**Stick-on smart button pusher**

**Who and why**
- Tenants and owners of coffee machines, heaters, fans and intercoms that have a plain push button or rocker and no remote control.
- They stick the pusher beside the button, and it presses on command from a phone or timer. No drilling, and no change to the appliance.

**What it must do**
- Travel 8 mm at 35 mm/s on the free approach.
- Clear a button that stands 5 mm proud. Push a flush one 1.5 mm below the surrounding face while pressing with 8 N.
- Press with 10 N rated. Stop by itself at a jammed button and survive 20 N there.
- Work on keys as small as 6 mm across.
- Let the user change the piece that touches the button by hand.

**Size and mass**
- At most 50 x 36 mm in plan and 40 mm high.
- Sticks to a flat patch of 30 x 30 mm.
- At most 40 g.

**Power and control**
- Bluetooth Low Energy.
- Rechargeable through a standard USB-C receptacle, with 4 months between charges at ten presses a day.
- Charging, power switch and pairing reachable once it is stuck on.

**Environment**
- Dry rooms, -10 to 45 °C.

**Business**
- 100,000 a year.
- Factory cost at most US$9, for a shelf price near US$30.

**Who makes it**
- A plastics moulder with a hand-assembly line.
- Its toolroom builds moulds with no more than two slides.
- The line has no stations for curing glue or welding.

## Design

**1. What a press does to the product**

The button pushes back on a point outside the body, so every press tries to peel the product off. I design for 20 N upward at the finger. The rated press is 10 N.

The travel is split about the appliance's face. The sole rises to 5.8 mm above it, for proud buttons, and sinks to 2.2 mm below it, for flush ones. The extra depth is there because tape and plastics give under load.

**2. A straight slide, not a swinging lever**

A lever pivoted 5 mm inside the front face would be 12.6 mm long. At 20 N it needs 20 x 12.6 = 250 N mm, and it tilts 18° either way over 8 mm. A rack on a pinion of 3.5 mm pitch radius needs 20 x 3.5 = 70 N mm before friction, and the foot stays flat. I take the rack.

The finger stands 7.6 mm before the front face and the rack's load acts about 12.6 mm behind the finger, so the slider wants to tip. Its guided length is 17.2 mm. Each end then bears 20 x 12.6 / 17.2 = 15 N, and at a friction of 0.15 this tipping costs about 22% of the press.

**3. Own gear train, not a bought servo**

A 9 g servo is about 32 mm over its ears and would just go into a body of 36 mm. But it brings a second case and a second control board, and it hides the motor current that I need for limiting the force. For the cost target I buy a servo's cheap insides, a coreless motor with its pinion and a potentiometer, and mould the other four gears.

- **Ratio:** 7:42, twice 10:42, then 9:30, together 353:1.
- **Two axes:** 52 teeth of module 0.3 and 39 of module 0.4 give the same centre distance, so the last three stages stack on two axes, 7.76 mm apart.
- **Torque:** the stalled motor gives 0.63 mN m x 353 x 0.92⁴ = 0.16 N m. A press of 20 N takes about 0.085 N m with the friction of tipping, roughly half.
- **Speed:** 48,000 rpm / 353 = 136 rpm, or 50 mm/s at the rack without load.
- **Teeth:** at 20 N the last wheel carries 85 / 6 = 14 N. Over 3 mm of face that is 14 / (3 x 0.4 x 0.4), about 30 MPa, which glass-filled nylon bears (about 100 MPa when moist). It needn't be metal.
- **Bearings:** plain greased journals, again for cost. The output gear runs in two bores of the gear cover. The first and third gears share a 1.2 mm steel pin, and the second turns on the potentiometer's spindle.

The potentiometer reads the output directly. The 8 mm stroke turns it 131° of its 200°.

**4. A 32 mm cube around cell and gears**

The 300 mAh pouch cell stands on edge beside the gear frame. Across the inside at the front: 1 mm for the cell to swell, 7 mm cell, 0.4 mm for its pad (0.5 mm thick, as the frame's draft adds room), 20.45 mm frame and 0.15 mm gap make 29 mm. Two 1.5 mm walls bring it to 32 mm. The board lies under both, which puts the USB-C socket, power switch and light on the rear face. A pinhole in the side wall is there for the pairing switch, which isn't in the model yet.

The case is a five-sided shell and a front panel, parted 2 mm behind the front. Two halves split down the middle would put the seam through the port and the slider's guide.

**5. Holding on to the appliance**

The foam tape is 27 mm square, the flat that the cube's 2.5 mm edge radii leave underneath. At 20 N its front edge sees 20/729 + 20 x 23.6/3280 = 0.17 MPa for the moment of a press.

Two 1.7 mm screws run from the base plate through the shell's floor into the gear cover. The pull of a press thus goes from the gear cover straight to the base plate. The shell steadies the mechanism against tipping, and two 1.4 mm screws hold its rear.

**6. Arm and finger**

The slider's lug, 3.6 x 4 mm, passes through a slot in the panel into the arm, and one screw from below holds it. At its root the lug sees 20 x 9.7 / 9.2 = 21 MPa nominal; acetal yields at about 60 MPa. The section through its screw hole has yet to be worked out with its notch. The root is rounded by 0.3 mm, and by 0.8 mm underneath, where a press pulls.

The finger slides sideways into a dovetail, and a sprung leaf of the arm clicks into its head. Its 5 mm foot suits a 6 mm key.

**7. Stopping at a jammed button**

The controller limits the motor to 0.6 A, about 20 N once the journals' friction is also taken off. A resettable fuse that holds 0.35 A ends a stall if that fails, but until it trips the force can pass 30 N. The rotor's momentum at a sudden jam comes on top. Both peaks must be worked out before release. Software limits lie 0.5 mm inside moulded stops at the ends of the guide. There is no brake; friction in brushes and gears holds the light arm.

**How the pieces are made**

At 100,000 a year all plastic pieces are injection moulded, none with more than two slides.

- **Shell, front panel, base plate, arm, switch cap:** black ABS. The shell has 0.5° of draft over its 30 mm depth, and the base plate's top follows that slope. In the arm's mould one slide from below forms screw hole, leaf slit and the nib's ramps, which leaves the other for the lug's socket.
- **Frame, gear cover:** PC-ABS, drawn along the gear axes, so that each piece's bores come from one mould.
- **Slider, first gear:** acetal, for sliding.
- **Second and output gear, finger:** PA6-GF30. **Third gear:** PBT-GF30.
- **Light guide:** PC.
- **Tape and cell pad:** die-cut foam.
- **Main board:** 0.8 mm FR4, four layers.
- **Bought:** motor with pinion, potentiometer, gear pin, protected cell, USB-C socket, slide switch, two keyed plugs with sockets, 11 screws.

Five leads run from the drive and three from the cell. None moves with the arm.

**Order of assembly**

1. Press the motor into the frame. Lay in the potentiometer, screw it down and set the gear pin.
2. Drop in the four gears from the front, with grease. Close the gear cover with three screws.
3. Lay in the slider. Snap on the front panel and drive its two screws from behind.
4. Slide the board into the frame's slots, stick on the cell, plug in both leads and push on the switch cap.
5. Press the light guide into the shell and slide the shell on from behind.
6. Screw on the base plate and stick on the tape.
7. Screw on the arm and click in the finger.

For service the tape and four base screws come off, then the shell slides back. To reach the gears, the arm, board, front panel, slider and gear cover come off too. Nothing is welded.

**Check against the brief**

- **Size:** met, 44 x 32 x 35 mm over arm and switch knob; 37.2 mm high with the finger fully down. The limit is 50 x 36 x 40 mm.
- **Patch:** met, 27 x 27 mm of 30 x 30 mm.
- **Mass:** about 30 g by estimate; to be weighed.
- **Travel 8 mm, 5 mm proud button:** met, 5.8 mm above the face and 2.2 mm below.
- **1.5 mm below the face at 8 N:** 2.2 mm free, an estimated 1.7 mm under load; to be tested on the tape.
- **Speed:** 50 mm/s calculated before friction; to be tested.
- **10 N rated, 20 N survived:** to be tested. The sums for motor, last wheel and the lug's root leave a margin; screw hole, rack teeth, small pinions, current limit and tape still need the test.
- **6 mm key:** met, 5 mm foot. Where a key sinks below its rim, that leaves 0.5 mm a side, so the body must be stuck on with care.
- **Finger changed by hand:** it should come free at about 4 N; to be tested.
- **Four months:** 300 mAh over 2,900 h allows 103 µA. Ten presses of 0.5 s at 0.3 A average 17 µA, which leaves 86 µA for the radio, regulator and self-discharge; to be tested.
- **USB-C, Bluetooth, controls within reach:** socket and power switch are on the rear face; pairing switch, light source and radio must still be placed on the board. Radio range to be tested in the closed case.
- **-10 to 45 °C:** to be tested. The charger reads the cell's thermistor.
- **Two slides, no curing or welding:** met; shell and arm need two slides each, no other piece more.
- **US$9:** not costed; parts and assembly must be priced before release. Moulded gears, plain bearings and servo insides serve it.

**Weak spots**

- The tape peels from its front edge, and long presses are harder on it than short ones. This is open: the buyer has yet to say how long a press lasts. If the tape's creep strength falls short, tape and base plate must grow to 30 mm.
- Without a brake, a long press holds only about 5 N without current. Above that the motor stays powered, and its heating has to be worked out.
- The motor's mesh is short of overlap: its contact ratio may fall to about 1.03 when the first gear floats outward. Moulding errors could take it below 1, so bore play or motor distance must shrink.
- The panel's slot is unsealed, so the product suits dry rooms only.

design.py (build123d, millimetres) builds the pieces and their assembly, and ends with product, the parts list, where each made piece names the folder of its shop programs. Its other words: bodies: what moves as one, the first standing still; joins: how the copies of a body hold; joints: a tree, each at 0 in the pose drawn; holds_by: the pair that keeps a setting, or hand, or load; stops: copies that meet at the end of a range; couples: gears, screws, belts and cables; cables: drawn only; order: each copy with the way it comes from, and how far; show: about six seconds of the product at work; stands: false if it is held, hung or bolted down; mounted: what a wall, door or bench holds; yearly: how many are made in a year; spec: the ratings, loads, sizes and flows of such a product; drives: what moves each axis; tools: tool points with their payload; tolerances: datums, sizes and fits that matter, by piece. Part 1 of 2:

FILE: design.py
"""Stick-on button pusher: a 32 mm cube whose arm slides 8 mm and presses a button with its finger."""

import math

from build123d import *


# The housing's pieces are built about the cube's centre: the arm is at -x (front), the port at +x (rear).
# Pairs are (y, z) unless they say otherwise.

# ---- Cube
CUBE = 32
HALF = CUBE / 2
EDGE_R = 2.5
STAND = 3  # underside of the cube above the appliance
SEAM_X = -14  # between front panel and shell
SEAM_GROOVE = 0.2
WALL = 1.5
INNER = HALF - WALL
DRAFT = 0.5  # on deep walls along a mould's pull
SLOPE = math.tan(math.radians(DRAFT))
LEAD_IN = 0.3  # chamfers that guide a piece home
PLAY = 0.1  # a side, between moulded pieces
END_PLAY = 0.2  # where the sizes of two moulded pieces add up
GRIP = 0.02  # a side, in push fits
RIB = 1.2

# ---- Rear face
PORT_Z = -9.7
PORT = (9.2, 3.5)  # opening for a USB Type-C receptacle
LIGHT_AT = (11, -10.5)
LIGHT_D = 2.8
LIGHT_PROUD = 0.6
LIGHT_FLANGE = (4, 1.3)  # diameter, thickness; the board's edge stands behind it
SWITCH_Y = -9.6
SWITCH_TRAVEL = 1.5
SWITCH_OVERTRAVEL = 0.35  # at each end of the knob's slot
KNOB = (2.4, 2.8)
KNOB_PROUD = 1
CAP_FLANGE = (6.2, 4.2, 1.2)  # wide, high, thick
CAP_SOCKET = (3.2, 2.4, 1.3)  # wide, high, long; it grips the switch's lever

# ---- Base
BASE = 27
TAPE_T = 1
BASE_SCREWS = [(-7.3, -9.5), (-7.3, 9.5)]  # (x, y)
REAR_SCREWS = [(10.8, -6.5), (10.8, 6.5)]  # (x, y)
REAR_BOSS = (3, 6)  # wide, long
REAR_RAMP = 0.8  # on each boss's leading edge
BASE_PEGS = [(9.5, -9.5), (9.5, 9.5)]  # (x, y)
BASE_PEG = (2, 1.3)  # diameter, height
BASE_GATE_AT = (0, 3)  # (x, y)

# ---- Arm and finger, as they stand 3 mm above the bottom of the stroke
# There the sole is 2.2 under the mounting face, and 1.7 under it when it presses with 8 N: a flush key is pushed home.
STROKE = (-3, 5)
OVERRUN = 0.5  # from the controller's limits to the hard stops
ARM_FRONT = -27
ARM_BLOCK = 6.8
ARM_W = 7
ARM_TOP = 8
ARM_BOTTOM = -7.2
ARM_R = 0.7
BRIDGE_BOTTOM = 0.2
RECESS = (3.5, 7.8)  # (x, z)
RECESS_Z = 0.9
RECESS_WEB = 1.4
FINGER_X = ARM_FRONT + ARM_BLOCK / 2
DOVETAIL = (4.6, 3.2, 1.8)  # root, mouth, depth
HEAD_L = 6.4
HEAD_GAP = 0.1  # the head's play in its slot
LEAF_X = FINGER_X + DOVETAIL[0] / 2  # front of the detent's spring
LEAF_W = 2.3
LEAF_SLIT = 1
DETENT = (1.2, 0.45, 50)  # the leaf's nib and its notch in the head: wide, high, angle of the ramps
DETENT_Y = 2.2
ARM_SCREW_X = -17.8
STEM_D = 2.6
FOOT = (5, 2.4)  # diameter, height
FOOT_Z = -18.2
CHANNEL_W = ARM_W + 0.6
CHANNEL_X = -15.1  # floor of the arm's channel in the panel
ARM_ROOT = CHANNEL_X - 0.25

# ---- Slider and its guide
SLIDER_Z = (-9.6, 7.6)
SLIDE_PLAY = 0.1
FLANGE_Y = (-4, 2.4)
FLANGE_X = (SEAM_X + SLIDE_PLAY, SEAM_X + SLIDE_PLAY + 1)
RACK_BACK = -1  # y
LUG = (3.6, 4)
LUG_Z = 3.6
LUG_END = -20.4
LUG_R = 0.5  # of its long edges
LUG_ROOT = (0.3, 0.8)  # radii at its root: all round, and underneath, where a press pulls
RACK_ROOT_R = 0.2  # each gap of the rack ends in one round
STOP_Z = SLIDER_Z[1] + STROKE[1] + OVERRUN

# ---- Front panel: two screws draw it on to the gear cover where the slider bears on it, and two hooks hold its top
PANEL_SCREWS = [(-5.8, -11.5), (5.8, -11.5)]
PANEL_BOSS_D = 3.2
HOOK_PLAY = 0.05
HOOKS_Y = (-3.8, 5.8)
HOOK = (2.6, 1.15)  # wide, thick
BARB = (0.55, 1.4)  # high, long
NOTCH_W = 4.8
LIP_L = 18

# ---- Gear train: (module, teeth, profile shift, pressure angle); 7:42, twice 10:42, and 9:30 give 353:1
MOTOR_PINION = (0.3, 7, 0.45, 20)
FIRST_WHEEL = (0.3, 42, -0.45, 20)
FIRST_PINION = (0.3, 10, 0.4, 25)
SECOND_WHEEL = (0.3, 42, -0.4, 25)
SECOND_PINION = (0.3, 10, 0.4, 25)
THIRD_WHEEL = (0.3, 42, -0.4, 25)
LAST_PINION = (0.4, 9, 0.3, 25)
LAST_WHEEL = (0.4, 30, -0.3, 25)
DRIVE_PINION = (0.5, 14, 0.3, 25)
TOPPING = 0.15  # modules off the tips of the pinions; their mates' gaps are that much shallower
BACKLASH = 0.2  # modules, half of it off each tooth
RUN = 0.12  # on the diameter, between a moulded hole and what sits in it
BEARING = 0.08  # on the diameter of the gears' bores and journals
MAIN_BEARING = 0.15  # likewise on the output's main journal, which a press pushes across the mesh, not out of it
SLIP = 0.02  # on the diameter of seats that may as well be snug
GATE_WELL = (1.8, 0.4)  # diameter, depth; it keeps a gate's stub under the face
GATE_R = 3  # from a gear's axis to its gate
# Loaded gears run at the far side of their play, so axes and rack are set that much closer.
CENTRES = LAST_WHEEL[0] * (LAST_PINION[1] + LAST_WHEEL[1]) / 2 - BEARING / 2
# A press pushes the first gear toward the motor, which is set further off for that.
MOTOR_CENTRES = FIRST_WHEEL[0] * (MOTOR_PINION[1] + FIRST_WHEEL[1]) / 2 + BEARING / 2
DRIVE_R = DRIVE_PINION[0] * DRIVE_PINION[1] / 2
OUTPUT_AT = Vector(5, -1)
PIN_ANGLE = 108  # from the output to the gear pin
MOTOR_ANGLE = 22  # from the gear pin to the motor
PIN_AT = OUTPUT_AT + Vector(CENTRES, 0).rotate(Axis.Z, PIN_ANGLE)
MOTOR_AT = PIN_AT + Vector(MOTOR_CENTRES, 0).rotate(Axis.Z, MOTOR_ANGLE)
RACK_Y = OUTPUT_AT.X - DRIVE_R - DRIVE_PINION[0] * DRIVE_PINION[2] + PLAY  # where the rack's teeth are as wide as their gaps
# x of each gear's front end, of the front of its wheel, and of its rear face
FIRST_X = (-2.6, -1.1, 0.1)
SECOND_X = (-4.8, -2.5, -1.3)
THIRD_X = (-7.9, -4.7, -2.7)
OUTPUT_X = (-13.9, -7.9, -4.9)
MOTOR_PINION_X = (-1.5, 0.3)
DRIVE_PINION_X = (-12.5, -9.3)  # it is one piece with the output wheel
PIN = (1.2, 12)  # diameter, length
PIN_X = -9  # its front end
JOURNAL_D = 3.2  # before the drive pinion
MAIN_JOURNAL_D = 8.3  # between drive pinion and wheel
CORE_D = 1.4  # blind, from the output gear's front end
WHEEL_POCKET = (2.2, 22, 1.2)  # three are cored out of the output wheel: wide, degrees between the ends' centres, deep

# ---- Frame and gear cover
COVER_X = (-9.4, -8)
PLATE_X = (0.3, 1.5)
FRAME_HALF = 14.35
FRAME_LEFT = -6.1
FRAME_BOTTOM = -9.1
FRAME_WALL = 1.05
LONG_WALL = 1.35  # cell wall, shelf and legs, which thin with their draft
SHELF_TOP = -6.4
CELL_WALL_END = 9.5
LEG_END = 4
COVER_SCREWS = [(12, -6.6), (12, 12), (-4.1, -7)]
COVER_PEGS = [(12.6, 3), (-4, 1)]
POST_D = 3.5
PEG = (1.4, 1.5)  # diameter, length
BRIDGE = (2 * (OUTPUT_AT.X - FLANGE_Y[1] - SLIDE_PLAY), 10.6)  # carries the output's front journal: wide, long
BLOCK = (4.2, 5.1, 2.8)  # blocks for the base screws: wide, high, long
POCKET_H = 2.6  # for the potentiometer
SENSOR_SCREW_AT = OUTPUT_AT + Vector(6.2, 0)  # its head laps over the potentiometer's rim
SLEEVE_END = 7.5

# ---- Screws for plastics; pilots are 0.8 of the thread
SCREW_D = 1.7
COVER_SCREW_L = 6
BASE_SCREW = (SCREW_D, 8, 3.2)  # thread, length, countersunk head
SMALL_SCREW = (1.4, 5, 2.6)  # likewise
SENSOR_SCREW = (SCREW_D, 4, 5)  # thread, length, washer head
PILOT = 0.8
CLEARANCE = 0.4  # on the diameter of a screw

# ---- Bought units
MOTOR = (6, 12)  # can's diameter and length
MOTOR_SHAFT = (0.8, 4)  # diameter, length before the can
MOTOR_X = 1.2
MOTOR_GRIP = (0.06, 3)  # interference on the diameter, and length of the seat in its sleeve
MOTOR_SEAT_BAND = 0.04  # either way, on that seat's diameter
MOTOR_STOP = (0.9, 0.7, 0.4)  # rib behind the can: wide, lap over its rim, gap
MOTOR_LEAD_D = 0.8
POT = (9, 3.2)  # diameter, depth
POT_KEY = 1.6
POT_JOURNAL_D = 2
SPINDLE = (1.2, 0.9, -6.9)  # diameter, across its flat, x of its tip
POT_LUGS = [(-2, 2.6), (0, 2.6), (2, 2.6)]  # from its axis
POT_LUG_L = 1.6
CELL = (26.5, 7, 20)  # (x, y, z) with its protection board
CELL_BOARD = (4.5, 3.6, 18.5)
CELL_PAD = (15, 0.5, 15)
CELL_PAD_R = 1
CELL_AT = Vector(0.65, FRAME_LEFT - CELL_PAD[1] - CELL[1] / 2 + PLAY, SHELF_TOP + PLAY + CELL[2] / 2)
WIRE_D = 0.6

# ---- Main board; places are (x, y)
BOARD_T = 0.8
BOARD_TOP = PORT_Z - 1.6
BOARD_Z = BOARD_TOP - BOARD_T
BOARD_FRONT = COVER_X[1] + BLOCK[2] + PLAY
BOARD_OUTLINE = [(-7.8, 7), (BOARD_FRONT, 7), (BOARD_FRONT, 13), (LEG_END + 0.3, 13), (LEG_END + 0.3, 14.1), (13, 14.1), (13, 5.5), (14.3, 5.5)]  # the +y half
BOARD_NOTCH = (11.7, 5.2)  # room for the switch cap: x of its floor, wide
BOARD_CORNER_R = 0.5
PAIRING_AT = (10.3, 12)  # side-actuated switch under the board, behind a pinhole in the far wall
PINHOLE_D = 1.2
USB_AT = (12.3, 0)
USB_SHELL = (6.8, 8.94, 3.2)  # USB Type-C receptacle, power only
USB_MOUTH = (8.34, 2.56)  # USB Type-C
SWITCH_AT = (10, SWITCH_Y)
SWITCH_BODY = (-1, 1.6, 6.7, 1.4)  # x from and to, length, height
LEVER = (1.5, 1.3, 0.8)
CELL_SOCKET_AT = (5.7, -2)
DRIVE_SOCKET_AT = (8.8, 9.8)
SOCKET = (2.9, 4.25)  # JST SH, top entry, 1.0 pitch: depth and height
PLUG_TOP = 6.3  # JST SH, mated height

BOTTOM = (Align.CENTER, Align.CENTER, Align.MIN)
TOP = (Align.CENTER, Align.CENTER, Align.MAX)


def across(x):
    """The plane at x on which sketches are drawn in (y, z)."""
    return Plane.YZ.offset(x)


def span(y0, y1, z0, z1, radius=0.0):
    """A rectangle between two corners."""
    with BuildSketch() as outline:
        with Locations(((y0 + y1) / 2, (z0 + z1) / 2)):
            Rectangle(abs(y1 - y0), abs(z1 - z0))
        if radius:
            fillet(outline.vertices(), radius)
    return outline.sketch


def teeth(module, count, shift, pressure_angle):
    """The outline of an involute spur gear, with a tooth on +x. Each gap ends in one round, tangent to both flanks."""
    angle = math.radians(pressure_angle)
    pitch = module * count / 2
    base = pitch * math.cos(angle)
    tip = pitch + module * (1 + shift - (TOPPING if shift > 0 else 0))
    foot = pitch - module * (0.9 - shift - (TOPPING if shift < 0 else 0))
    start = max(base, foot)
    involute = lambda a: math.tan(a) - a
    lean = lambda r: math.acos(min(base / r, 1))
    thick = (math.pi / 2 + 2 * shift * math.tan(angle) - BACKLASH / 2) / count + involute(angle)
    flank = lambda r: thick - involute(lean(r))
    point = lambda r, a: (r * math.cos(a), r * math.sin(a))
    step = 2 * math.pi / count
    with BuildLine() as tooth:
        for side in (-1, 1):
            Spline([point(r, side * flank(r)) for r in (start + (tip - start) * share for share in (0, 0.1, 0.3, 0.6, 1))])
            if start > foot:
                Line(*(point(r, side * flank(r)) for r in (foot, start)))
        Line(point(tip, -flank(tip)), point(tip, flank(tip)))
        TangentArc(point(foot, flank(foot)), point(foot, step - flank(foot)), tangent=point(-1, flank(foot) - lean(foot)))
    with BuildSketch() as outline:
        make_face([edge.rotate(Axis.Z, 360 * k / count) for k in range(count) for edge in tooth.edges()])
    return outline.sketch


def dovetail(gap=0.0):
    """The section in (x, z) that holds the finger, about the finger's axis; its root lies that gap under z = 0."""
    root, mouth, depth = DOVETAIL
    half = (root - (root - mouth) * gap / depth) / 2
    with BuildSketch() as section:
        Polygon((-mouth / 2, -depth), (mouth / 2, -depth), (half, -gap), (-half, -gap), align=None)
        fillet(section.vertices().group_by(Axis.Y)[-1], 0.25)
    return section.sketch


def countersunk(size, depth):
    """The hole for a screw's head and shank, up from z = 0; the head lies a little under the face."""
    d, _, head = size
    with BuildPart() as hole:
        Cylinder((d + CLEARANCE) / 2, depth, align=BOTTOM)
        Cone(head / 2 + PLAY, d / 2, (head - d) / 2 + PLAY, align=BOTTOM)
    return hole.part


def seat(d, depth, lead, draft=0.0):
    """A hole down from z = 0, of diameter d at its flat bottom, its mouth opened by lead a side."""
    with BuildPart() as hole:
        with BuildSketch(Plane.XY.offset(-depth)):
            Circle(d / 2)
        extrude(amount=depth, taper=-draft)
        Cone(d / 2, d / 2 + lead, 2 * lead, align=TOP)
    return hole.part


def gate_well():
    """A dimple down from z = 0, in whose floor a point gate lies."""
    d, depth = GATE_WELL
    with BuildPart() as well:
        Cone(d / 2 - 0.1, d / 2, depth, align=TOP)
    return well.part


def spindle_flat(more=0.0):
    """The potentiometer's spindle where it has its flat."""
    with BuildSketch() as section:
        Circle((SPINDLE[0] + more) / 2)
        split(bisect_by=Plane.YZ.offset(SPINDLE[1] - (SPINDLE[0] - more) / 2), keep=Keep.BOTTOM)
    return section.sketch


# ---------------------------------------------------------------- housing

def shell_room():
    """What the shell encloses."""
    with BuildPart() as room:
        with BuildSketch(across(SEAM_X)):
            RectangleRounded(2 * INNER, 2 * INNER, EDGE_R - WALL + 0.2)
        extrude(amount=INNER - SEAM_X, taper=DRAFT)
        fillet(room.faces().sort_by(Axis.X)[-1].edges(), 0.7)
    return room.part


def make_shell():
    with BuildPart() as shell:
        with BuildSketch(across(SEAM_X)):
            RectangleRounded(CUBE, CUBE, EDGE_R + 0.1)
        extrude(amount=HALF - SEAM_X, taper=DRAFT)
        fillet(shell.faces().sort_by(Axis.X)[-1].edges(), EDGE_R - 0.2)
        chamfer(shell.faces().sort_by(Axis.X)[0].edges(), SEAM_GROOVE)
        add(shell_room(), mode=Mode.SUBTRACT)
        chamfer(shell.faces().sort_by(Axis.X)[0].inner_wires()[0].edges(), LEAD_IN)
        # Two ribs stop the frame, and two take the rear screws and carry the board beside the socket
        with BuildSketch(across(INNER + 0.2)):
            with Locations((-1.5, INNER - 0.5)):
                Rectangle(RIB, 2)
            with Locations((INNER - 0.5, 2)):
                Rectangle(2, RIB)
        extrude(amount=PLATE_X[1] + END_PLAY - INNER - 0.2, taper=DRAFT)
        with BuildSketch(across(INNER + 0.2)):
            for _, y in REAR_SCREWS:
                add(span(y - REAR_BOSS[0] / 2, y + REAR_BOSS[0] / 2, -INNER - 0.3, BOARD_Z))
        bosses = extrude(amount=-REAR_BOSS[1], taper=DRAFT)
        # Their ramps lift the board's rear edge as the shell slides on
        chamfer(bosses.edges().group_by(Axis.X)[0].group_by(Axis.Z)[-1], REAR_RAMP)
        # A rib behind the motor's rim, clear of its leads, keeps the pinion in mesh
        wide, lap, gap = MOTOR_STOP
        with BuildSketch(across(INNER + 0.2)):
            add(span(MOTOR_AT.X - wide / 2, MOTOR_AT.X + wide / 2, MOTOR_AT.Y + MOTOR[0] / 2 - lap, INNER))
        extrude(amount=MOTOR_X + MOTOR[1] + gap - INNER - 0.2, taper=DRAFT)
        add([rear_mouths(), pinhole()], mode=Mode.SUBTRACT)
        # Holes in the floor
        extrude(floor_holes(), amount=WALL + 0.6, mode=Mode.SUBTRACT)
        add(rear_screw_pilots(), mode=Mode.SUBTRACT)
    return shell.part


def rear_openings(more=0.0):
    """For port, light and switch; more widens them all round."""
    with BuildSketch(across(INNER)) as openings:
        with Locations((0, PORT_Z)):
            SlotOverall(PORT[0] + 2 * more, PORT[1] + 2 * more)
        with Locations(LIGHT_AT):
            Circle(LIGHT_D / 2 + more)
        with Locations((SWITCH_Y, PORT_Z)):
            RectangleRounded(KNOB[0] + SWITCH_TRAVEL + 2 * (SWITCH_OVERTRAVEL + more), KNOB[1] + 2 * (END_PLAY + more), 0.5 + more)
    return openings.sketch


def rear_mouths():
    """The openings through the rear wall, with a lead-in on the inside."""
    with BuildPart() as mouths:
        extrude(rear_openings(), amount=WALL)
        extrude(rear_openings(LEAD_IN), amount=LEAD_IN, taper=45)
    return mouths.part


def pinhole():
    """Through the far wall, in line with the pairing switch's plunger"""
    with BuildPart() as hole:
        with BuildSketch(Plane.XZ.offset(-HALF)):
            with Locations((PAIRING_AT[0], BOARD_Z - PINHOLE_D / 2)):
                Circle(PINHOLE_D / 2)
        extrude(amount=WALL + 0.5)
    return hole.part


def floor_holes():
    with BuildSketch(Plane.XY.offset(-HALF)) as holes:
        with Locations(BASE_SCREWS):
            Circle((SCREW_D + CLEARANCE) / 2)
        with Locations(BASE_PEGS):
            Circle(BASE_PEG[0] / 2 + PLAY)
    return holes.sketch


def rear_screw_pilots():
    with BuildPart() as pilots:
        with Locations([(x, y, -HALF) for x, y in REAR_SCREWS]):
            Cylinder(PILOT * SMALL_SCREW[0] / 2, BOARD_Z + HALF, align=BOTTOM)
    return pilots.part


HOOK_Z = INNER - 0.05 - HOOK[1]  # inner face of a hook
CATCH_X = COVER_X[1] + HOOK_PLAY  # where its barb begins


def make_front_panel():
    with BuildPart() as panel:
        Box(CUBE, CUBE, CUBE)
        fillet(panel.edges(), EDGE_R)
        split(bisect_by=across(SEAM_X), keep=Keep.BOTTOM)
        with Locations((SEAM_X - 0.45, 0, 0.55 - HALF)):
            Box(0.9, 3.5, 1)  # flat for the gate, underneath
        # The arm's channel runs out over the top edge
        channel_bottom = BRIDGE_BOTTOM + STROKE[0] - OVERRUN - 0.3
        extrude(across(CHANNEL_X) * span(-CHANNEL_W / 2, CHANNEL_W / 2, channel_bottom, HALF), amount=-WALL, mode=Mode.SUBTRACT)
        # Slot for the slider's lug
        past, wide = LUG[1] / 2 + OVERRUN, LUG[0] / 2 + LUG_ROOT[0]
        slot = span(-wide, wide, LUG_Z + STROKE[0] - past - LUG_ROOT[1], LUG_Z + STROKE[1] + past + LUG_ROOT[0], 0.4)
        extrude(across(SEAM_X) * slot, amount=-2, mode=Mode.SUBTRACT)
        # Two lips centre the panel in the shell, and a third, under the gear cover's bridge, sets its height
        with BuildSketch(across(SEAM_X)):
            with GridLocations(2 * FRAME_HALF - RIB + PLAY, 0, 2, 1):
                Rectangle(RIB, LIP_L)
            with Locations(OUTPUT_AT - Vector(0, (BRIDGE[1] + RIB) / 2)):
                Rectangle(BRIDGE[0] - RIB, RIB)
        extrude(amount=1, taper=3)
        # Two bosses set the guide's width and take the screws
        with BuildSketch(across(SEAM_X)):
            with Locations(PANEL_SCREWS):
                Circle(PANEL_BOSS_D / 2)
        extrude(amount=COVER_X[0] - SEAM_X, taper=DRAFT)
        with Locations([across(COVER_X[0]) * Pos(*at) for at in PANEL_SCREWS]):
            add(seat(PILOT * SMALL_SCREW[0], COVER_X[0] - SEAM_X, 0.15), mode=Mode.SUBTRACT)
        # Two hooks snap behind the gear cover; the shell then keeps them from opening
        with BuildPart(mode=Mode.PRIVATE) as hook:
            with BuildSketch(across(SEAM_X)):
                add(span(-HOOK[0] / 2, HOOK[0] / 2, HOOK_Z - 2, HOOK_Z + HOOK[1]))
            extrude(amount=CATCH_X + BARB[1] - SEAM_X, taper=DRAFT)
            with BuildSketch(Plane.XZ):
                Polygon((SEAM_X, HOOK_Z), (CATCH_X, HOOK_Z), (CATCH_X, HOOK_Z - BARB[0]), (CATCH_X + 0.3, HOOK_Z - BARB[0]), (CATCH_X + BARB[1], HOOK_Z + 0.2), (CATCH_X + BARB[1], HALF), (SEAM_X, HALF), align=None)
            extrude(amount=HOOK[0], both=True, mode=Mode.INTERSECT)
        with Locations([(0, y, 0) for y in HOOKS_Y]):
            add(hook.part)
    return panel.part


def make_base_plate():
    """Built on z = 0; its top follows the draft of the shell's underside."""
    top = Plane((SEAM_X, 0, STAND - TAPE_T), x_dir=(1, 0, SLOPE), z_dir=(-SLOPE, 0, 1))
    with BuildPart() as base:
        with BuildSketch():
            RectangleRounded(BASE, BASE, EDGE_R)
        extrude(amount=STAND, taper=1)
        split(bisect_by=top, keep=Keep.BOTTOM)
        with Locations(BASE_PEGS):
            Cylinder(BASE_PEG[0] / 2, STAND - TAPE_T + 0.2 + BASE_PEG[1], align=BOTTOM)
        chamfer(base.edges().group_by(Axis.Z)[-1], LEAD_IN)
        for places, size in ((BASE_SCREWS, BASE_SCREW), (REAR_SCREWS, SMALL_SCREW)):
            with Locations(places):
                add(countersunk(size, STAND), mode=Mode.SUBTRACT)
        with Locations(Pos(*BASE_GATE_AT) * Rot(180, 0, 0)):
            add(gate_well(), mode=Mode.SUBTRACT)
    return base.part


def make_mounting_tape():
    with BuildPart() as tape:
        with BuildSketch():
            RectangleRounded(BASE, BASE, EDGE_R)
        extrude(amount=TAPE_T)
    return tape.part


def make_light_guide():
    """Along z, with the rear wall's inner face on z = 0."""
    with BuildPart() as guide:
        Cylinder(LIGHT_D / 2 + GRIP, WALL + LIGHT_PROUD, align=BOTTOM)
        fillet(guide.edges().sort_by(Axis.Z)[-1], LIGHT_PROUD)
        Cylinder(LIGHT_FLANGE[0] / 2, LIGHT_FLANGE[1], align=TOP)
    return guide.part


def make_switch_cap():
    """Along z, with the face that slides on the rear wall on z = 0; x runs along the travel."""
    with BuildPart() as cap:
        with BuildSketch():
            RectangleRounded(*KNOB, 0.5)
        extrude(amount=PLAY + WALL + KNOB_PROUD)
        fillet(cap.faces().sort_by(Axis.Z)[-1].edges(), 0.4)
        with BuildSketch():
            RectangleRounded(*CAP_FLANGE[:2], 0.5)
        extrude(amount=-CAP_FLANGE[2])
        # A socket, closed all round, is pushed on to the switch's lever until that meets its floor
        lever = Pos(0, BOARD_TOP + SWITCH_BODY[3] / 2 - PORT_Z, -CAP_FLANGE[2])
        mouth = Plane(lever * Pos(0, 0, -CAP_SOCKET[2]))
        grip = [size - 2 * GRIP for size in LEVER[1:]]
        with BuildSketch(Plane(lever)):
            RectangleRounded(*CAP_SOCKET[:2], 0.5)
        extrude(amount=-CAP_SOCKET[2])
        with BuildSketch(mouth):
            Rectangle(*grip)
        extrude(amount=CAP_SOCKET[2] - PLAY, mode=Mode.SUBTRACT)
        chamfer(cap.faces().sort_by(Axis.Z)[0].inner_wires()[0].edges(), 0.15)
    return cap.part


# ---------------------------------------------------------------- moving link

def lug(more=0.0):
    """The slider's lug, and with more added at the top and sides the arm's socket for it."""
    with BuildPart() as peg:
        with BuildSketch(across(FLANGE_X[0])):
            with Locations((0, LUG_Z + more)):
                RectangleRounded(LUG[0] + 2 * more, LUG[1] + 2 * more, LUG_R)
        extrude(amount=LUG_END - FLANGE_X[0], taper=DRAFT)
    return peg.part


ROOF_Z = ARM_BOTTOM + DOVETAIL[2]  # of the finger's slot


def arm_screw_hole():
    """From below, for the screw that draws the arm on to the lug."""
    with BuildPart() as hole:
        with Locations((ARM_SCREW_X, 0, BRIDGE_BOTTOM)):
            add(countersunk(SMALL_SCREW, LUG_Z - BRIDGE_BOTTOM))
    return hole.part


def leaf_slit():
    """From below, before and beside the leaf: the far end of the slot's rear wall, which hangs from the bridge as a spring."""
    rear, edge = ARM_FRONT + ARM_BLOCK + LEAF_SLIT, ARM_W / 2 - LEAF_W
    with BuildPart() as slit:
        with BuildSketch(Plane.XY.offset(ARM_BOTTOM)):
            add(span(LEAF_X - LEAF_SLIT, rear, edge - LEAF_SLIT, ARM_W))
            add(span(LEAF_X, rear, edge, ARM_W), mode=Mode.SUBTRACT)
        extrude(amount=BRIDGE_BOTTOM - ARM_BOTTOM, taper=DRAFT)
    return slit.part


def detent():
    """The plan of nib and notch, about the finger's axis. The head bends the leaf by 0.3 and comes free at about 4 N."""
    with BuildSketch() as plan:
        with Locations(Pos(DOVETAIL[0] / 2, DETENT_Y) * Rot(0, 0, 90)):
            Trapezoid(*DETENT, align=(Align.CENTER, Align.MIN))
    return plan.sketch


def arm_screw_pilot():
    with BuildPart() as pilot:
        with Locations((ARM_SCREW_X, 0, LUG_Z)):
            Cylinder(PILOT * SMALL_SCREW[0] / 2, LUG[1])
    return pilot.part


def make_arm():
    block = ARM_FRONT + ARM_BLOCK
    with BuildPart() as arm:
        with BuildSketch(Plane.XZ) as side:
            Polygon((ARM_FRONT, ARM_BOTTOM), (block, ARM_BOTTOM), (block, BRIDGE_BOTTOM), (ARM_ROOT, BRIDGE_BOTTOM), (ARM_ROOT, ARM_TOP), (ARM_FRONT, ARM_TOP), align=None)
            fillet(side.vertices(), ARM_R + 0.1)
        extrude(amount=ARM_W / 2, taper=DRAFT)
        fillet(arm.faces().sort_by(Axis.Y)[0].edges(), ARM_R)
        with BuildSketch(Plane.XZ.offset(ARM_W / 2)):
            with Locations((FINGER_X, RECESS_Z)):
                RectangleRounded(*RECESS, 0.6)
        extrude(amount=(RECESS_WEB - ARM_W) / 2, taper=1, mode=Mode.SUBTRACT)
        mirror(about=Plane.XZ)
        # Dovetail slot for the finger, with its lips broken
        with BuildSketch(Plane.XZ):
            with Locations((FINGER_X, ROOF_Z)):
                add(dovetail())
            with Locations((FINGER_X, ARM_BOTTOM)):
                Trapezoid(DOVETAIL[1] + 0.8, 0.5, 45, align=(Align.CENTER, Align.MIN))
        extrude(amount=ARM_W, both=True, mode=Mode.SUBTRACT)
        add([lug(PLAY), arm_screw_hole(), leaf_slit()], mode=Mode.SUBTRACT)
        # The leaf's nib clicks into the finger's head
        extrude(Pos(FINGER_X, 0, ROOF_Z) * detent(), amount=LEAD_IN - DOVETAIL[2])
    return arm.part


def make_finger():
    """Along z, with the sole of its foot on z = 0."""
    roof = ROOF_Z - FOOT_Z
    with BuildPart() as finger:
        extrude(Plane.XZ * Pos(0, roof) * dovetail(HEAD_GAP), amount=HEAD_L / 2, both=True)
        chamfer(finger.faces().filter_by(Axis.Y).edges(), 0.2)
        with BuildSketch(Plane.XZ) as profile:
            Polygon((0, 0), (FOOT[0] / 2, 0), (FOOT[0] / 2, FOOT[1]), (STEM_D / 2, FOOT[1] + 0.1), (STEM_D / 2, roof - 1), (0, roof - 1), align=None)
            rim = profile.vertices().group_by(Axis.X)[-1].sort_by(Axis.Y)
            fillet(rim[0], 1)
            fillet(profile.vertices().filter_by_position(Axis.Y, FOOT[1] - 0.01, FOOT[1] + 0.2), 0.3)
        revolve(axis=Axis.Z)
        # A notch for the detent in each flank, so that it goes in either way round
        with BuildSketch(Plane.XY.offset(roof)):
            with PolarLocations(0, 2):
                add(detent())
        extrude(amount=-DOVETAIL[2], mode=Mode.SUBTRACT)
    return finger.part


def make_slider():
    module = DRIVE_PINION[0]
    pitch, lean = math.pi * module, math.tan(math.radians(DRIVE_PINION[3]))
    back, tip = RACK_Y - 0.9 * module, RACK_Y + 0.9 * module
    apex = RACK_Y - (pitch + BACKLASH * module) / 4 / lean  # where the flanks of a gap would meet
    gaps = [OUTPUT_AT.Y + k * pitch for k in range(-5, 6)]
    height = COVER_X[0] - SLIDE_PLAY - FLANGE_X[1]
    with BuildSketch() as gap:
        Polygon((apex, 0), (tip, (apex - tip) * lean), (tip, (tip - apex) * lean), align=None)
        fillet(gap.vertices().sort_by(Axis.X)[0], RACK_ROOT_R)
    with BuildPart() as slider:
        extrude(across(FLANGE_X[0]) * span(*FLANGE_Y, *SLIDER_Z, 0.5), amount=FLANGE_X[1] - FLANGE_X[0])
        add(lug())
        fillet(slider.faces().filter_by(Axis.X).sort_by(Axis.X)[1].inner_wires()[0].edges(), LUG_ROOT[0])
        # A wider round under the lug runs into its drafted face
        with BuildSketch(Plane.XZ):
            with Locations((FLANGE_X[0] - LUG_ROOT[1], LUG_Z - LUG[1] / 2 - LUG_ROOT[1] + LUG_ROOT[1] * SLOPE)):
                Rectangle(LUG_ROOT[1], 2 * LUG_ROOT[1], align=(Align.MIN, Align.MIN))
                Circle(LUG_ROOT[1], mode=Mode.SUBTRACT)
        extrude(amount=LUG[0] / 2 - LUG_R, both=True)
        extrude(across(FLANGE_X[1]) * span(RACK_BACK, back, *SLIDER_Z), amount=height, taper=DRAFT)
        extrude(across(FLANGE_X[1]) * span(back - PLAY, tip, gaps[0], gaps[-1]), amount=height)
        with BuildSketch(across(FLANGE_X[1])):
            with Locations([(0, z) for z in gaps]):
                add(gap.sketch)
        extrude(amount=height, mode=Mode.SUBTRACT)
        chamfer(slider.faces().sort_by(Axis.X)[0].edges(), LEAD_IN)
        add(arm_screw_pilot(), mode=Mode.SUBTRACT)
    return slider.part


# ---------------------------------------------------------------- gearbox

def gear_room():
    """The room for the gears, between the posts."""
    inner = FRAME_HALF - FRAME_WALL
    left, bottom = FRAME_LEFT + LONG_WALL, FRAME_BOTTOM + FRAME_WALL
    with BuildPart() as room:
        with BuildSketch(across(COVER_X[1])) as outline:
            add(span(left, inner, bottom, inner))
            for y, z in COVER_SCREWS:
                out_y, out_z = math.copysign(POST_D, y), math.copysign(POST_D, z)
                add(span(y - out_y / 2, y + out_y, z - out_z / 2, z + out_z, POST_D / 2), mode=Mode.SUBTRACT)
            for y, z in COVER_PEGS:
                add(span(y - math.copysign(1.6, y), y + math.copysign(4, y), z - 1.6, z + 1.6, 1.5), mode=Mode.SUBTRACT)
        extrude(amount=PLATE_X[0] - COVER_X[1], taper=DRAFT)
    return room.part


def hook_notches():
    """Room in the frame's rim for the barbs of the panel's hooks."""
    with BuildPart() as notches:
        with BuildSketch(across(COVER_X[1])):
            with Locations([(y, FRAME_HALF) for y in HOOKS_Y]):
                Rectangle(NOTCH_W, 3.6)
        extrude(amount=BARB[1] + 0.4)
    return notches.part


def make_frame():
    front = across(COVER_X[1])
    reach = lambda x: x - COVER_X[1]
    board_edge = BOARD_OUTLINE[2][1] + PLAY
    with BuildPart() as frame:
        extrude(front * span(FRAME_LEFT, FRAME_HALF, FRAME_BOTTOM, FRAME_HALF, 1.2), amount=reach(PLATE_X[1]), taper=DRAFT)
        # Wall and shelf for the cell
        extrude(front * span(FRAME_LEFT, FRAME_LEFT + LONG_WALL, SHELF_TOP - LONG_WALL, FRAME_HALF - 1.2), amount=reach(CELL_WALL_END), taper=DRAFT)
        extrude(front * span(-FRAME_HALF, FRAME_LEFT + 0.6, SHELF_TOP - LONG_WALL, SHELF_TOP), amount=reach(LEG_END), taper=DRAFT)
        # Two legs, each with a slot for an edge of the board
        for side in (-1, 1):
            extrude(front * span(side * board_edge, side * FRAME_HALF, BOARD_Z - LONG_WALL, SHELF_TOP - 0.6), amount=reach(LEG_END), taper=DRAFT)
            for z in (BOARD_Z - LONG_WALL, BOARD_TOP + PLAY):
                extrude(front * span(side * (board_edge - 1.1), side * FRAME_HALF, z, z + LONG_WALL), amount=reach(LEG_END), taper=DRAFT)
        add(gear_room(), mode=Mode.SUBTRACT)
        # Motor sleeve, pocket for the potentiometer, boss for the gear pin
        with BuildSketch(across(PLATE_X[1])):
            with Locations(MOTOR_AT):
                Circle(MOTOR[0] / 2 + RIB)
        extrude(amount=SLEEVE_END - PLATE_X[1], taper=DRAFT)
        with BuildSketch(across(PLATE_X[1])):
            with Locations(OUTPUT_AT):
                Circle(POT[0] / 2 + RIB)
                with Locations(Rot(0, 0, PIN_ANGLE) * Pos(CENTRES - 1, 0)):
                    SlotCenterToCenter(2, 3.2)
        extrude(amount=POCKET_H, taper=1)
        # The screw's boss stands level with the potentiometer's back
        with BuildSketch(across(PLATE_X[1])):
            with Locations(SENSOR_SCREW_AT):
                Circle(POST_D / 2 - LEAD_IN / 2)
        extrude(amount=POT[1], taper=DRAFT)
        with Locations(across(PLATE_X[1] + POT[1]) * Pos(SENSOR_SCREW_AT)):
            add(seat(PILOT * SCREW_D - 2 * GRIP, PLATE_X[1] + POT[1] - PLATE_X[0], 0.15, DRAFT), mode=Mode.SUBTRACT)
        with Locations(across(PLATE_X[1] + POCKET_H) * Pos(OUTPUT_AT)):
            add(seat(POT[0] + RUN, POCKET_H, 0.15, DRAFT), mode=Mode.SUBTRACT)
            with Locations((0, -POT[0] / 2)):
                Box(POT_KEY + RUN, 3, POCKET_H, align=TOP, mode=Mode.SUBTRACT)
        with BuildSketch(across(PLATE_X[0])):
            with Locations(PIN_AT):
                Circle(1.5)
        extrude(amount=-PLAY)  # thrust pad of the first gear
        # Seats
        with Locations(across(SLEEVE_END) * Pos(MOTOR_AT)):
            add(seat(MOTOR[0] - MOTOR_GRIP[0], SLEEVE_END - MOTOR_X - MOTOR_GRIP[1], LEAD_IN, DRAFT), mode=Mode.SUBTRACT)
        with BuildSketch(across(MOTOR_X)):
            with Locations(MOTOR_AT):
                Circle((MOTOR[0] - MOTOR_GRIP[0]) / 2)
        extrude(amount=MOTOR_GRIP[1], mode=Mode.SUBTRACT)
        with BuildSketch(across(MOTOR_X)):
            with Locations(MOTOR_AT):
                Circle(1.8)
        extrude(amount=PLATE_X[0] - MOTOR_X, taper=3, mode=Mode.SUBTRACT)
        with Locations(across(0) * Pos(OUTPUT_AT)):
            Hole((POT_JOURNAL_D + BEARING) / 2)
        with BuildSketch(front):
            with Locations(COVER_SCREWS):
                Circle(PILOT * SCREW_D / 2 + GRIP)
        extrude(amount=COVER_SCREW_L - 0.5, taper=DRAFT, mode=Mode.SUBTRACT)
        with Locations(across(PLATE_X[0] - PLAY) * Pos(PIN_AT) * Rot(0, 180, 0)):
            CounterSinkHole((PIN[0] + SLIP) / 2, PIN[0] / 2 + 0.25, PIN_X + PIN[1] - PLATE_X[0] + 2 * PLAY, 60)
        with Locations(front * Rot(0, 180, 0)):
            with Locations([(-y, z) for y, z in COVER_SCREWS]):
                CounterSinkHole(SCREW_D / 4, SCREW_D / 2 + PLAY, 1, 60)
            with Locations([(-y, z) for y, z in COVER_PEGS]):
                CounterSinkHole((PEG[0] + RUN) / 2, PEG[0] / 2 + 0.2, 2.7, 60)
        add(hook_notches(), mode=Mode.SUBTRACT)
    return frame.part


FLOOR_Z = -INNER + (COVER_X[1] - SEAM_X) * SLOPE  # the shell's floor under the gear cover


def base_screw_pilots():
    with BuildPart() as pilots:
        with Locations([(x, y, FLOOR_Z - 1) for x, y in BASE_SCREWS]):
            Cylinder(PILOT * SCREW_D / 2, BLOCK[1] + 1, align=BOTTOM)
    return pilots.part


def under_bridge():
    """The output's main bearing in the gear cover, which runs on as the room for the drive pinion."""
    with BuildPart() as room:
        with Locations(across(COVER_X[1]) * Pos(OUTPUT_AT)):
            add(seat(MAIN_JOURNAL_D + MAIN_BEARING, COVER_X[1] - DRIVE_PINION_X[0] + PLAY, 0.1))
    return room.part


def make_gear_cover():
    with BuildPart() as cover:
        with BuildSketch(across(COVER_X[0])) as plate:
            Polygon((-FRAME_HALF, FLOOR_Z), (FRAME_HALF, FLOOR_Z), (FRAME_HALF, FRAME_HALF), (FRAME_LEFT, FRAME_HALF), (FRAME_LEFT, SHELF_TOP), (-FRAME_HALF, SHELF_TOP), align=None)
            fillet(plate.vertices(), 1.2)
            for y in HOOKS_Y:
                wide = NOTCH_W if y < 0 else HOOK[0] + 0.4
                add(span(y + HOOK[0] / 2 + 0.2 - wide, y + HOOK[0] / 2 + 0.2, HOOK_Z - HOOK_PLAY, HALF), mode=Mode.SUBTRACT)
            with Locations(COVER_SCREWS):
                Circle((SCREW_D + CLEARANCE) / 2, mode=Mode.SUBTRACT)
        extrude(amount=COVER_X[1] - COVER_X[0])
        with Locations(across(COVER_X[1]) * Pos(PIN_AT)):
            add(seat(PIN[0] + SLIP, COVER_X[1] - PIN_X + PLAY, 0.05), mode=Mode.SUBTRACT)
        with Locations([across(COVER_X[1]) * Pos(*at) * Rot(180, 0, 0) for at in PANEL_SCREWS]):
            add(countersunk(SMALL_SCREW, COVER_X[1] - COVER_X[0]), mode=Mode.SUBTRACT)
        # A bridge carries the output before its pinion, guides the slider's edge and spaces the front panel
        with BuildSketch(across(COVER_X[0])):
            with Locations(OUTPUT_AT):
                RectangleRounded(*BRIDGE, 0.4)
        extrude(amount=SEAM_X - COVER_X[0], taper=DRAFT)
        add(under_bridge(), mode=Mode.SUBTRACT)
        with Locations(across(DRIVE_PINION_X[0] - PLAY) * Pos(OUTPUT_AT)):
            add(seat(JOURNAL_D + BEARING, WALL, 0.05), mode=Mode.SUBTRACT)
        # Rail behind the rack, with the hard stops at its ends
        rail = RACK_BACK - PLAY
        height = FLANGE_X[1] + SLIDE_PLAY - COVER_X[0]
        extrude(across(COVER_X[0]) * span(rail - RIB, rail, -FRAME_HALF, FRAME_HALF), amount=height, taper=DRAFT)
        for side in (-1, 1):
            extrude(across(COVER_X[0]) * span(rail - RIB, RACK_Y + 1, side * STOP_Z, side * FRAME_HALF), amount=height, taper=DRAFT)
        # Blocks for the base screws, and pegs that locate it on the frame
        with BuildSketch(across(COVER_X[1])):
            with Locations([(y, FLOOR_Z + BLOCK[1] / 2) for _, y in BASE_SCREWS]):
                Rectangle(*BLOCK[:2])
        extrude(amount=BLOCK[2], taper=DRAFT)
        add(base_screw_pilots(), mode=Mode.SUBTRACT)
        with BuildSketch(across(COVER_X[1])):
            with Locations(COVER_PEGS):
                Circle(PEG[0] / 2)
        pegs = extrude(amount=PEG[1])
        chamfer(pegs.edges().group_by(Axis.X)[-1], 0.2)
    return cover.part


def compound_gear(pinion, wheel, places, bore):
    """A pinion on a wheel, along z from the pinion's end."""
    front, middle, rear = places
    with BuildPart() as gear:
        extrude(teeth(*pinion), amount=middle - front)
        extrude(Plane.XY.offset(middle - front) * teeth(*wheel), amount=rear - middle)
        with Locations((0, 0, rear - front)):
            CounterSinkHole((bore + BEARING) / 2, (bore + BEARING) / 2 + 0.1, counter_sink_angle=60)
        with Locations((GATE_R, 0, rear - front)):
            add(gate_well(), mode=Mode.SUBTRACT)
    return gear.part


def make_first_gear():
    return compound_gear(FIRST_PINION, FIRST_WHEEL, FIRST_X, PIN[0])


def make_second_gear():
    return compound_gear(SECOND_PINION, SECOND_WHEEL, SECOND_X, SPINDLE[0])


def make_third_gear():
    return compound_gear(LAST_PINION, THIRD_WHEEL, THIRD_X, PIN[0])


def make_output_gear():
    """Front journal, drive pinion, main journal and last wheel, along z from the front. Both journals run in the gear cover."""
    shoulder, collar, middle, rear = (x - OUTPUT_X[0] for x in (*DRIVE_PINION_X, *OUTPUT_X[1:]))
    back = Plane.XY.offset(rear)
    with BuildSketch() as pocket:
        SlotArc(Edge.make_circle(GATE_R, start_angle=60 - WHEEL_POCKET[1] / 2, end_angle=60 + WHEEL_POCKET[1] / 2), WHEEL_POCKET[0])
    with BuildPart() as gear:
        Cylinder(JOURNAL_D / 2, shoulder, align=BOTTOM)
        chamfer(gear.faces().sort_by(Axis.Z)[0].edges(), 0.1)
        extrude(Plane.XY.offset(shoulder) * teeth(*DRIVE_PINION), amount=collar - shoulder)
        with Locations((0, 0, collar)):
            Cylinder(MAIN_JOURNAL_D / 2, middle - collar, align=BOTTOM)
        extrude(Plane.XY.offset(middle) * teeth(*LAST_WHEEL), amount=rear - middle)
        # Pockets leave three spokes, and the gate's well lies on one
        with BuildSketch(back):
            with PolarLocations(0, 3):
                add(pocket.sketch)
        extrude(amount=-WHEEL_POCKET[2], mode=Mode.SUBTRACT)
        with Locations((GATE_R, 0, rear)):
            add(gate_well(), mode=Mode.SUBTRACT)
        # A funnel leads the spindle in and leaves a short grip, which turns it without bending it
        extrude(back * spindle_flat(SLIP), amount=SPINDLE[2] - 0.4 - OUTPUT_X[2], mode=Mode.SUBTRACT)
        extrude(back * spindle_flat(0.4), amount=-1.1, taper=10, mode=Mode.SUBTRACT)
        Cylinder(CORE_D / 2, rear - 3.4, align=BOTTOM, mode=Mode.SUBTRACT)
    return gear.part


# ---------------------------------------------------------------- board and die-cut pad

def board_outline():
    with BuildSketch() as outline:
        Polygon(*[(x, -y) for x, y in BOARD_OUTLINE], *BOARD_OUTLINE[::-1], align=None)
        add(span(BOARD_NOTCH[0], HALF, SWITCH_Y - BOARD_NOTCH[1] / 2, SWITCH_Y + BOARD_NOTCH[1] / 2), mode=Mode.SUBTRACT)
        fillet(outline.vertices(), BOARD_CORNER_R)
    return outline.sketch


def make_main_board():
    with BuildPart() as board:
        extrude(board_outline(), amount=BOARD_T)
    return board.part


def make_cell_pad():
    with BuildPart() as pad:
        with BuildSketch():
            RectangleRounded(CELL_PAD[0], CELL_PAD[2], CELL_PAD_R)
        extrude(amount=CELL_PAD[1])
    return pad.part


# ---------------------------------------------------------------- bought parts

def make_motor_can():
    """The front face is on z = 0 and the shaft points to -z."""
    with BuildPart() as can:
        Cylinder(MOTOR[0] / 2, MOTOR[1], align=BOTTOM)
        fillet(can.edges().sort_by(Axis.Z)[0], 0.4)
        Cylinder(1.1, 0.5, align=TOP)
        with Locations((0, 0, MOTOR[1])):
            Hole(MOTOR[0] / 2 - 0.5, 0.4)
        Hole(MOTOR_SHAFT[0] / 2 + 0.03)
        with Locations((0, 0, MOTOR[1] - 0.4)):
            Cylinder(1, 2.5, align=TOP)
    return can.part


def make_motor_shaft():
    with BuildPart() as shaft:
        with Locations((0, 0, -MOTOR_SHAFT[1])):
            Cylinder(MOTOR_SHAFT[0] / 2, MOTOR_SHAFT[1] + MOTOR[1] - 3, align=BOTTOM)
        chamfer(shaft.edges().sort_by(Axis.Z)[0], 0.1)
    return shaft.part


def make_motor_pinion():
    with BuildPart() as pinion:
        extrude(teeth(*MOTOR_PINION), amount=MOTOR_PINION_X[1] - MOTOR_PINION_X[0])
        Hole(MOTOR_SHAFT[0] / 2)
    return pinion.part


def make_potentiometer_body():
    """The front face is on z = 0 and the spindle points to -z."""
    with BuildPart() as body:
        Cylinder(POT[0] / 2, POT[1], align=BOTTOM)
        chamfer(body.edges().sort_by(Axis.Z)[0], LEAD_IN)
        with Locations((0, -POT[0] / 2, 0)):
            Box(POT_KEY, 1.8, POT[1], align=BOTTOM)
        with Locations([(x, y, POT[1]) for x, y in POT_LUGS]):
            Box(1, 0.3, POT_LUG_L, align=BOTTOM)
        Cylinder(POT_JOURNAL_D / 2 + 0.03, POT[1] - 0.6, align=BOTTOM, mode=Mode.SUBTRACT)
    return body.part


def make_potentiometer_spindle():
    shoulder, flat, tip = (x - PLATE_X[1] for x in (SECOND_X[2] + PLAY, OUTPUT_X[2], SPINDLE[2]))
    with BuildPart() as spindle:
        with Locations((0, 0, shoulder)):
            Cylinder(POT_JOURNAL_D / 2, POT[1] - 0.7 - shoulder, align=BOTTOM)
            Cylinder(SPINDLE[0] / 2, shoulder - flat, align=TOP)
        extrude(Plane.XY.offset(flat) * spindle_flat(), amount=tip - flat)
        chamfer(spindle.faces().sort_by(Axis.Z)[0].edges(), 0.15)
    return spindle.part


def make_cell():
    with BuildPart() as cell:
        with Locations((-CELL_BOARD[0] / 2, 0, 0)):
            Box(CELL[0] - CELL_BOARD[0], *CELL[1:])
        fillet(cell.edges().filter_by(Axis.X), 2)
        fillet(cell.faces().sort_by(Axis.X)[0].edges(), 0.8)
    return cell.part


def make_cell_protection():
    with BuildPart() as board:
        Box(*CELL_BOARD)
        fillet(board.faces().sort_by(Axis.X)[-1].edges(), 0.5)
    return board.part


def make_usb_socket():
    """Stands on z = 0 with its mouth toward +x."""
    long, wide, high = USB_SHELL
    with BuildPart() as socket:
        with BuildSketch(across(-long / 2)):
            with Locations((0, high / 2)):
                SlotOverall(wide, high)
        extrude(amount=long)
        with BuildSketch(across(long / 2)):
            with Locations((0, high / 2)):
                SlotOverall(*USB_MOUTH)
        extrude(amount=-6.2, mode=Mode.SUBTRACT)
        with Locations((-0.9, 0, high / 2)):
            Box(4.5, 6.7, 0.7)  # tongue
        with Locations([(x, side * 4.32, 0) for x in (-3, 0.8) for side in (-1, 1)]):
            Box(0.8, 0.3, high / 2, align=BOTTOM)  # anchor tabs; they go on through the board
    return socket.part

def make_switch_body():
    near, far, long, high = SWITCH_BODY
    with BuildPart() as body:
        with Locations(((near + far) / 2, 0, 0)):
            Box(far - near, long, high, align=BOTTOM)
        with Locations((far, 0, high / 2)):
            Box(3.1, LEVER[1] + SWITCH_TRAVEL, LEVER[2] + 0.1, mode=Mode.SUBTRACT)
    return body.part


def make_switch_lever():
    with BuildPart() as lever:
        with Locations((SWITCH_BODY[1], 0, SWITCH_BODY[3] / 2)):
            Box(2 * LEVER[0], *LEVER[1:])
    return lever.part


def lead_socket(poles):
    with BuildPart() as socket:
        Box(SOCKET[0], poles + 2, SOCKET[1], align=BOTTOM)
        with Locations((0, 0, SOCKET[1])):
            Box(1.9, poles + 0.9, 3, align=TOP, mode=Mode.SUBTRACT)
            with Locations((0.95, 0, 0)):
                Box(0.6, poles - 1, 3, align=TOP, mode=Mode.SUBTRACT)  # keyway
    return socket.part


def lead_plug(poles):
    with BuildPart() as plug:
        with Locations((0, 0, SOCKET[1])):
            Box(1.9 + 2 * GRIP, poles + 0.9 + 2 * GRIP, 3, align=TOP)
            chamfer(plug.faces().sort_by(Axis.Z)[0].edges(), 0.2)
            with Locations((0.95, 0, 0)):
                Box(0.5, poles - 1.2, 2.7, align=TOP)  # key
            Box(SOCKET[0] - 0.1, poles + 2, PLUG_TOP - SOCKET[1], align=BOTTOM)
    return plug.part


def make_cell_socket():
    return lead_socket(3)


def make_cell_plug():
    return lead_plug(3)


def make_drive_socket():
    return lead_socket(5)


def make_drive_plug():
    return lead_plug(5)


def make_gear_pin():
    with BuildPart() as pin:
        Cylinder(PIN[0] / 2, PIN[1], align=BOTTOM)
        chamfer(pin.edges().filter_by(GeomType.CIRCLE), 0.12)
    return pin.part


def screw(d, length, head):
    """A cross-recessed screw for plastics, turned from its head's (radius, z) outline; it points to -z."""
    top = head[-1][1]
    with BuildPart() as part:
        with BuildSketch(Plane.XZ):
            Polygon((0, -length), (0.3 * d, -length), (d / 2, 0.4 * d - length), *head, (0, top), align=None)
        revolve(axis=Axis.Z)
        with BuildSketch(Plane.XY.offset(top)):
            Rectangle(d, 0.25 * d)
            Rectangle(0.25 * d, d)
        extrude(amount=-0.4 * d, mode=Mode.SUBTRACT)
    return part.part


def make_cover_screw():
    return screw(SCREW_D, COVER_SCREW_L, [(SCREW_D / 2, 0), (1.6, 0), (1.6, 0.8), (1.1, 1.4)])


def make_sensor_screw():
    d, length, head = SENSOR_SCREW
    return screw(d, length, [(d / 2, 0), (head / 2, 0), (head / 2, 0.4), (1.6, 0.4), (1.6, 0.8), (1.1, 1.4)])


def countersunk_screw(d, length, head):
    return screw(d, length, [(d / 2, (d - head) / 2), (head / 2, 0)])


def make_base_screw():
    return countersunk_screw(*BASE_SCREW)


def make_small_screw():
    return countersunk_screw(*SMALL_SCREW)


# ---------------------------------------------------------------- assembly

CENTRE = Pos(0, 0, STAND + HALF)
ON_Y = SWITCH_Y - SWITCH_TRAVEL / 2
TURN = -math.degrees(1 / DRIVE_R)  # degrees of the output for 1 mm of rise


def on_axis(at, x, turn=0.0):
    """The place of a piece whose z runs along +x through the point at."""
    return CENTRE * across(x).location * Pos(*at) * Rot(0, 0, turn)


def on_board(at):
    return CENTRE * Pos(*at, BOARD_TOP)


def world(x, y, z):
    return [x, y, z + STAND + HALF]


def meshed(turn, gear, mate, toward):
    """The turn at which mate, lying toward that angle, has a gap for the tooth of gear."""
    return (toward + 180 + 180 / mate[1] - (turn - toward) * gear[1] / mate[1]) % (360 / mate[1])


THIRD_TURN = meshed(0, LAST_WHEEL, LAST_PINION, PIN_ANGLE)
SECOND_TURN = meshed(THIRD_TURN, THIRD_WHEEL, SECOND_PINION, PIN_ANGLE + 180)
FIRST_TURN = meshed(SECOND_TURN, SECOND_WHEEL, FIRST_PINION, PIN_ANGLE)
MOTOR_TURN = meshed(FIRST_TURN, FIRST_WHEEL, MOTOR_PINION, MOTOR_ANGLE)
HEAD_FIRST = Rot(180, 0, 0)
SMALL_SCREWS = [world(ARM_SCREW_X, 0, BRIDGE_BOTTOM + PLAY), *[(x, y, TAPE_T + PLAY) for x, y in REAR_SCREWS]]

if __name__ == "__main__":
    cover_screw, base_screw, small_screw = make_cover_screw(), make_base_screw(), make_small_screw()
    assembly = Compound(children=[
        CENTRE * make_shell(),  # Shell-1
        CENTRE * make_front_panel(),  # Front panel-1
        Pos(0, 0, TAPE_T) * make_base_plate(),  # Base plate-1
        Location() * make_mounting_tape(),  # Mounting tape-1
        on_axis(LIGHT_AT, INNER) * make_light_guide(),  # Light guide-1
        on_axis((ON_Y, PORT_Z), INNER - PLAY) * make_switch_cap(),  # Switch cap-1
        CENTRE * make_arm(),  # Arm-1
        CENTRE * Pos(FINGER_X, 0, FOOT_Z) * make_finger(),  # Finger-1
        CENTRE * make_slider(),  # Slider-1
        CENTRE * make_frame(),  # Frame-1
        CENTRE * make_gear_cover(),  # Gear cover-1
        on_axis(MOTOR_AT, MOTOR_X) * make_motor_can(),  # Motor can-1
        on_axis(MOTOR_AT, MOTOR_X) * make_motor_shaft(),  # Motor shaft-1
        on_axis(MOTOR_AT, MOTOR_PINION_X[0], MOTOR_TURN) * make_motor_pinion(),  # Motor pinion-1
        on_axis(PIN_AT, PIN_X) * make_gear_pin(),  # Gear pin-1
        on_axis(PIN_AT, FIRST_X[0], FIRST_TURN) * make_first_gear(),  # First gear-1
        on_axis(OUTPUT_AT, SECOND_X[0], SECOND_TURN) * make_second_gear(),  # Second gear-1
        on_axis(PIN_AT, THIRD_X[0], THIRD_TURN) * make_third_gear(),  # Third gear-1
        on_axis(OUTPUT_AT, OUTPUT_X[0]) * make_output_gear(),  # Output gear-1
        on_axis(OUTPUT_AT, PLATE_X[1]) * make_potentiometer_body(),  # Potentiometer body-1
        on_axis(OUTPUT_AT, PLATE_X[1]) * make_potentiometer_spindle(),  # Potentiometer spindle-1
        on_axis(SENSOR_SCREW_AT, PLATE_X[1] + POT[1]) * make_sensor_screw(),  # Sensor screw-1
        *[on_axis(at, COVER_X[0]) * HEAD_FIRST * cover_screw for at in COVER_SCREWS],  # Cover screw
        *[Pos(x, y, TAPE_T + PLAY) * HEAD_FIRST * base_screw for x, y in BASE_SCREWS],  # Base screw
        *[Pos(*at) * HEAD_FIRST * small_screw for at in SMALL_SCREWS],  # Small screw
        *[on_axis(at, COVER_X[1] - PLAY) * small_screw for at in PANEL_SCREWS],  # Small screw
        CENTRE * Pos(0, 0, BOARD_Z) * make_main_board(),  # Main board-1
        on_board(USB_AT) * make_usb_socket(),  # USB socket-1
        on_board(SWITCH_AT) * make_switch_body(),  # Switch body-1
        on_board((SWITCH_AT[0], ON_Y)) * make_switch_lever(),  # Switch lever-1
        on_board(CELL_SOCKET_AT) * make_cell_socket(),  # Cell socket-1
        on_board(CELL_SOCKET_AT) * make_cell_plug(),  # Cell plug-1
        on_board(DRIVE_SOCKET_AT) * make_drive_socket(),  # Drive socket-1
        on_board(DRIVE_SOCKET_AT) * make_drive_plug(),  # Drive plug-1
        CENTRE * Pos(CELL_AT) * make_cell(),  # Cell-1
        CENTRE * Pos(CELL_AT) * Pos((CELL[0] - CELL_BOARD[0]) / 2, 0, 0) * make_cell_protection(),  # Cell protection-1
        CENTRE * Pos(CELL_AT.X, FRAME_LEFT + PLAY, CELL_AT.Z) * Rot(90, 0, 0) * make_cell_pad(),  # Cell pad-1
    ])


def wire(colour, *points, d=WIRE_D):
    return {"d": d, "finish": f"{colour} plastic", "through": [["body", world(*at), way] for at, way in points]}


def pole(socket, poles, number):
    """Where a wire enters its plug."""
    return (socket[0], socket[1] + (poles + 1) / 2 - number, BOARD_TOP + PLUG_TOP), [0, 0, -1]


def motor_wire(colour, side, number):
    y, end = MOTOR_AT.X + 1.2 * side, MOTOR_X + MOTOR[1] - 0.4
    return wire(colour, ((end, y, MOTOR_AT.Y + 1), [1, 0, -0.6]), ((end + 1.1, y, MOTOR_AT.Y - 1.5), [0, 0, -1]), pole(DRIVE_SOCKET_AT, 5, number), d=MOTOR_LEAD_D)


def sensor_wire(colour, lug_at, number):
    y, z = OUTPUT_AT.X + lug_at[0], OUTPUT_AT.Y + lug_at[1]
    return wire(colour, ((PLATE_X[1] + POT[1] + POT_LUG_L, y, z), [1, 0, 0]), pole(DRIVE_SOCKET_AT, 5, number))


def cell_wire(colour, number):
    end, z = pole(CELL_SOCKET_AT, 3, number), 1.5 - number
    return wire(colour, ((CELL_AT.X + CELL[0] / 2 - 1.5, CELL_AT.Y + CELL_BOARD[1] / 2, z), [0, 1, 0]), ((9, end[0][1], z), [-1, 0, 0]), end)


def moulded(folder, material, finish):
    return {"folder": folder, "material": material, "finish": finish}


def shaft(name, at, x):
    return {"name": name, "type": "hinge", "on": "body", "moves": name, "at": world(x, at.X, at.Y), "axis": [1, 0, 0]}


def plastics_screw(size, grams):
    d, length, head = size
    return {"bought": f"countersunk thread-forming screw for plastics {d} x {length}, cross recess", "material": "steel", "finish": "blackened steel", "grams": grams,
            "threads": [{"male": True, "d": d, "pitch": -0.35 * d, "from": [0, 0, (d - head) / 2], "to": [0, 0, -length]}]}


BLACK = "#1d1f22 plastic"
MOTOR_NAME = "coreless motor 6 x 12, shaft 0.8, 3.7 V, 48000 rpm, with brass pinion of 7 teeth, module 0.3"
POT_NAME = "servo potentiometer 9 mm, 5k linear, 200 deg, steel spindle 1.2 with flat"
CELL_NAME = "lithium polymer pouch cell 702025, 3.7 V, 300 mAh, 5 C, with protection board and 10k thermistor"
SWITCH_NAME = "slide switch SPDT, 6.7 x 2.6, 1.5 mm travel, right angle, surface mount, 0.3 A"
KEY_DOWN = -2.3
FRONT, REAR, ABOVE, BELOW, NEAR = [-1, 0, 0], [1, 0, 0], [0, 0, 1], [0, 0, -1], [0, -1, 0]

product = {
    "name": "Stick-on button pusher",
    "yearly": 100000,
    "pieces": {
        "Shell": moulded("shell", "ABS", BLACK),
        "Front panel": moulded("front_panel", "ABS", BLACK),
        "Base plate": moulded("base_plate", "ABS", BLACK),
        "Arm": moulded("arm", "ABS", BLACK),
        "Finger": moulded("finger", "PA6-GF30", BLACK),
        "Switch cap": moulded("switch_cap", "ABS", BLACK),
        "Light guide": moulded("light_guide", "PC", "#18b4ff plastic"),
        "Frame": moulded("frame", "PC-ABS", "dark grey plastic"),
        "Gear cover": moulded("gear_cover", "PC-ABS", BLACK),
        "Slider": moulded("slider", "acetal (POM)", BLACK),
        "First gear": moulded("first_gear", "acetal (POM)", "white plastic"),
        "Second gear": moulded("second_gear", "PA6-GF30", "white plastic"),
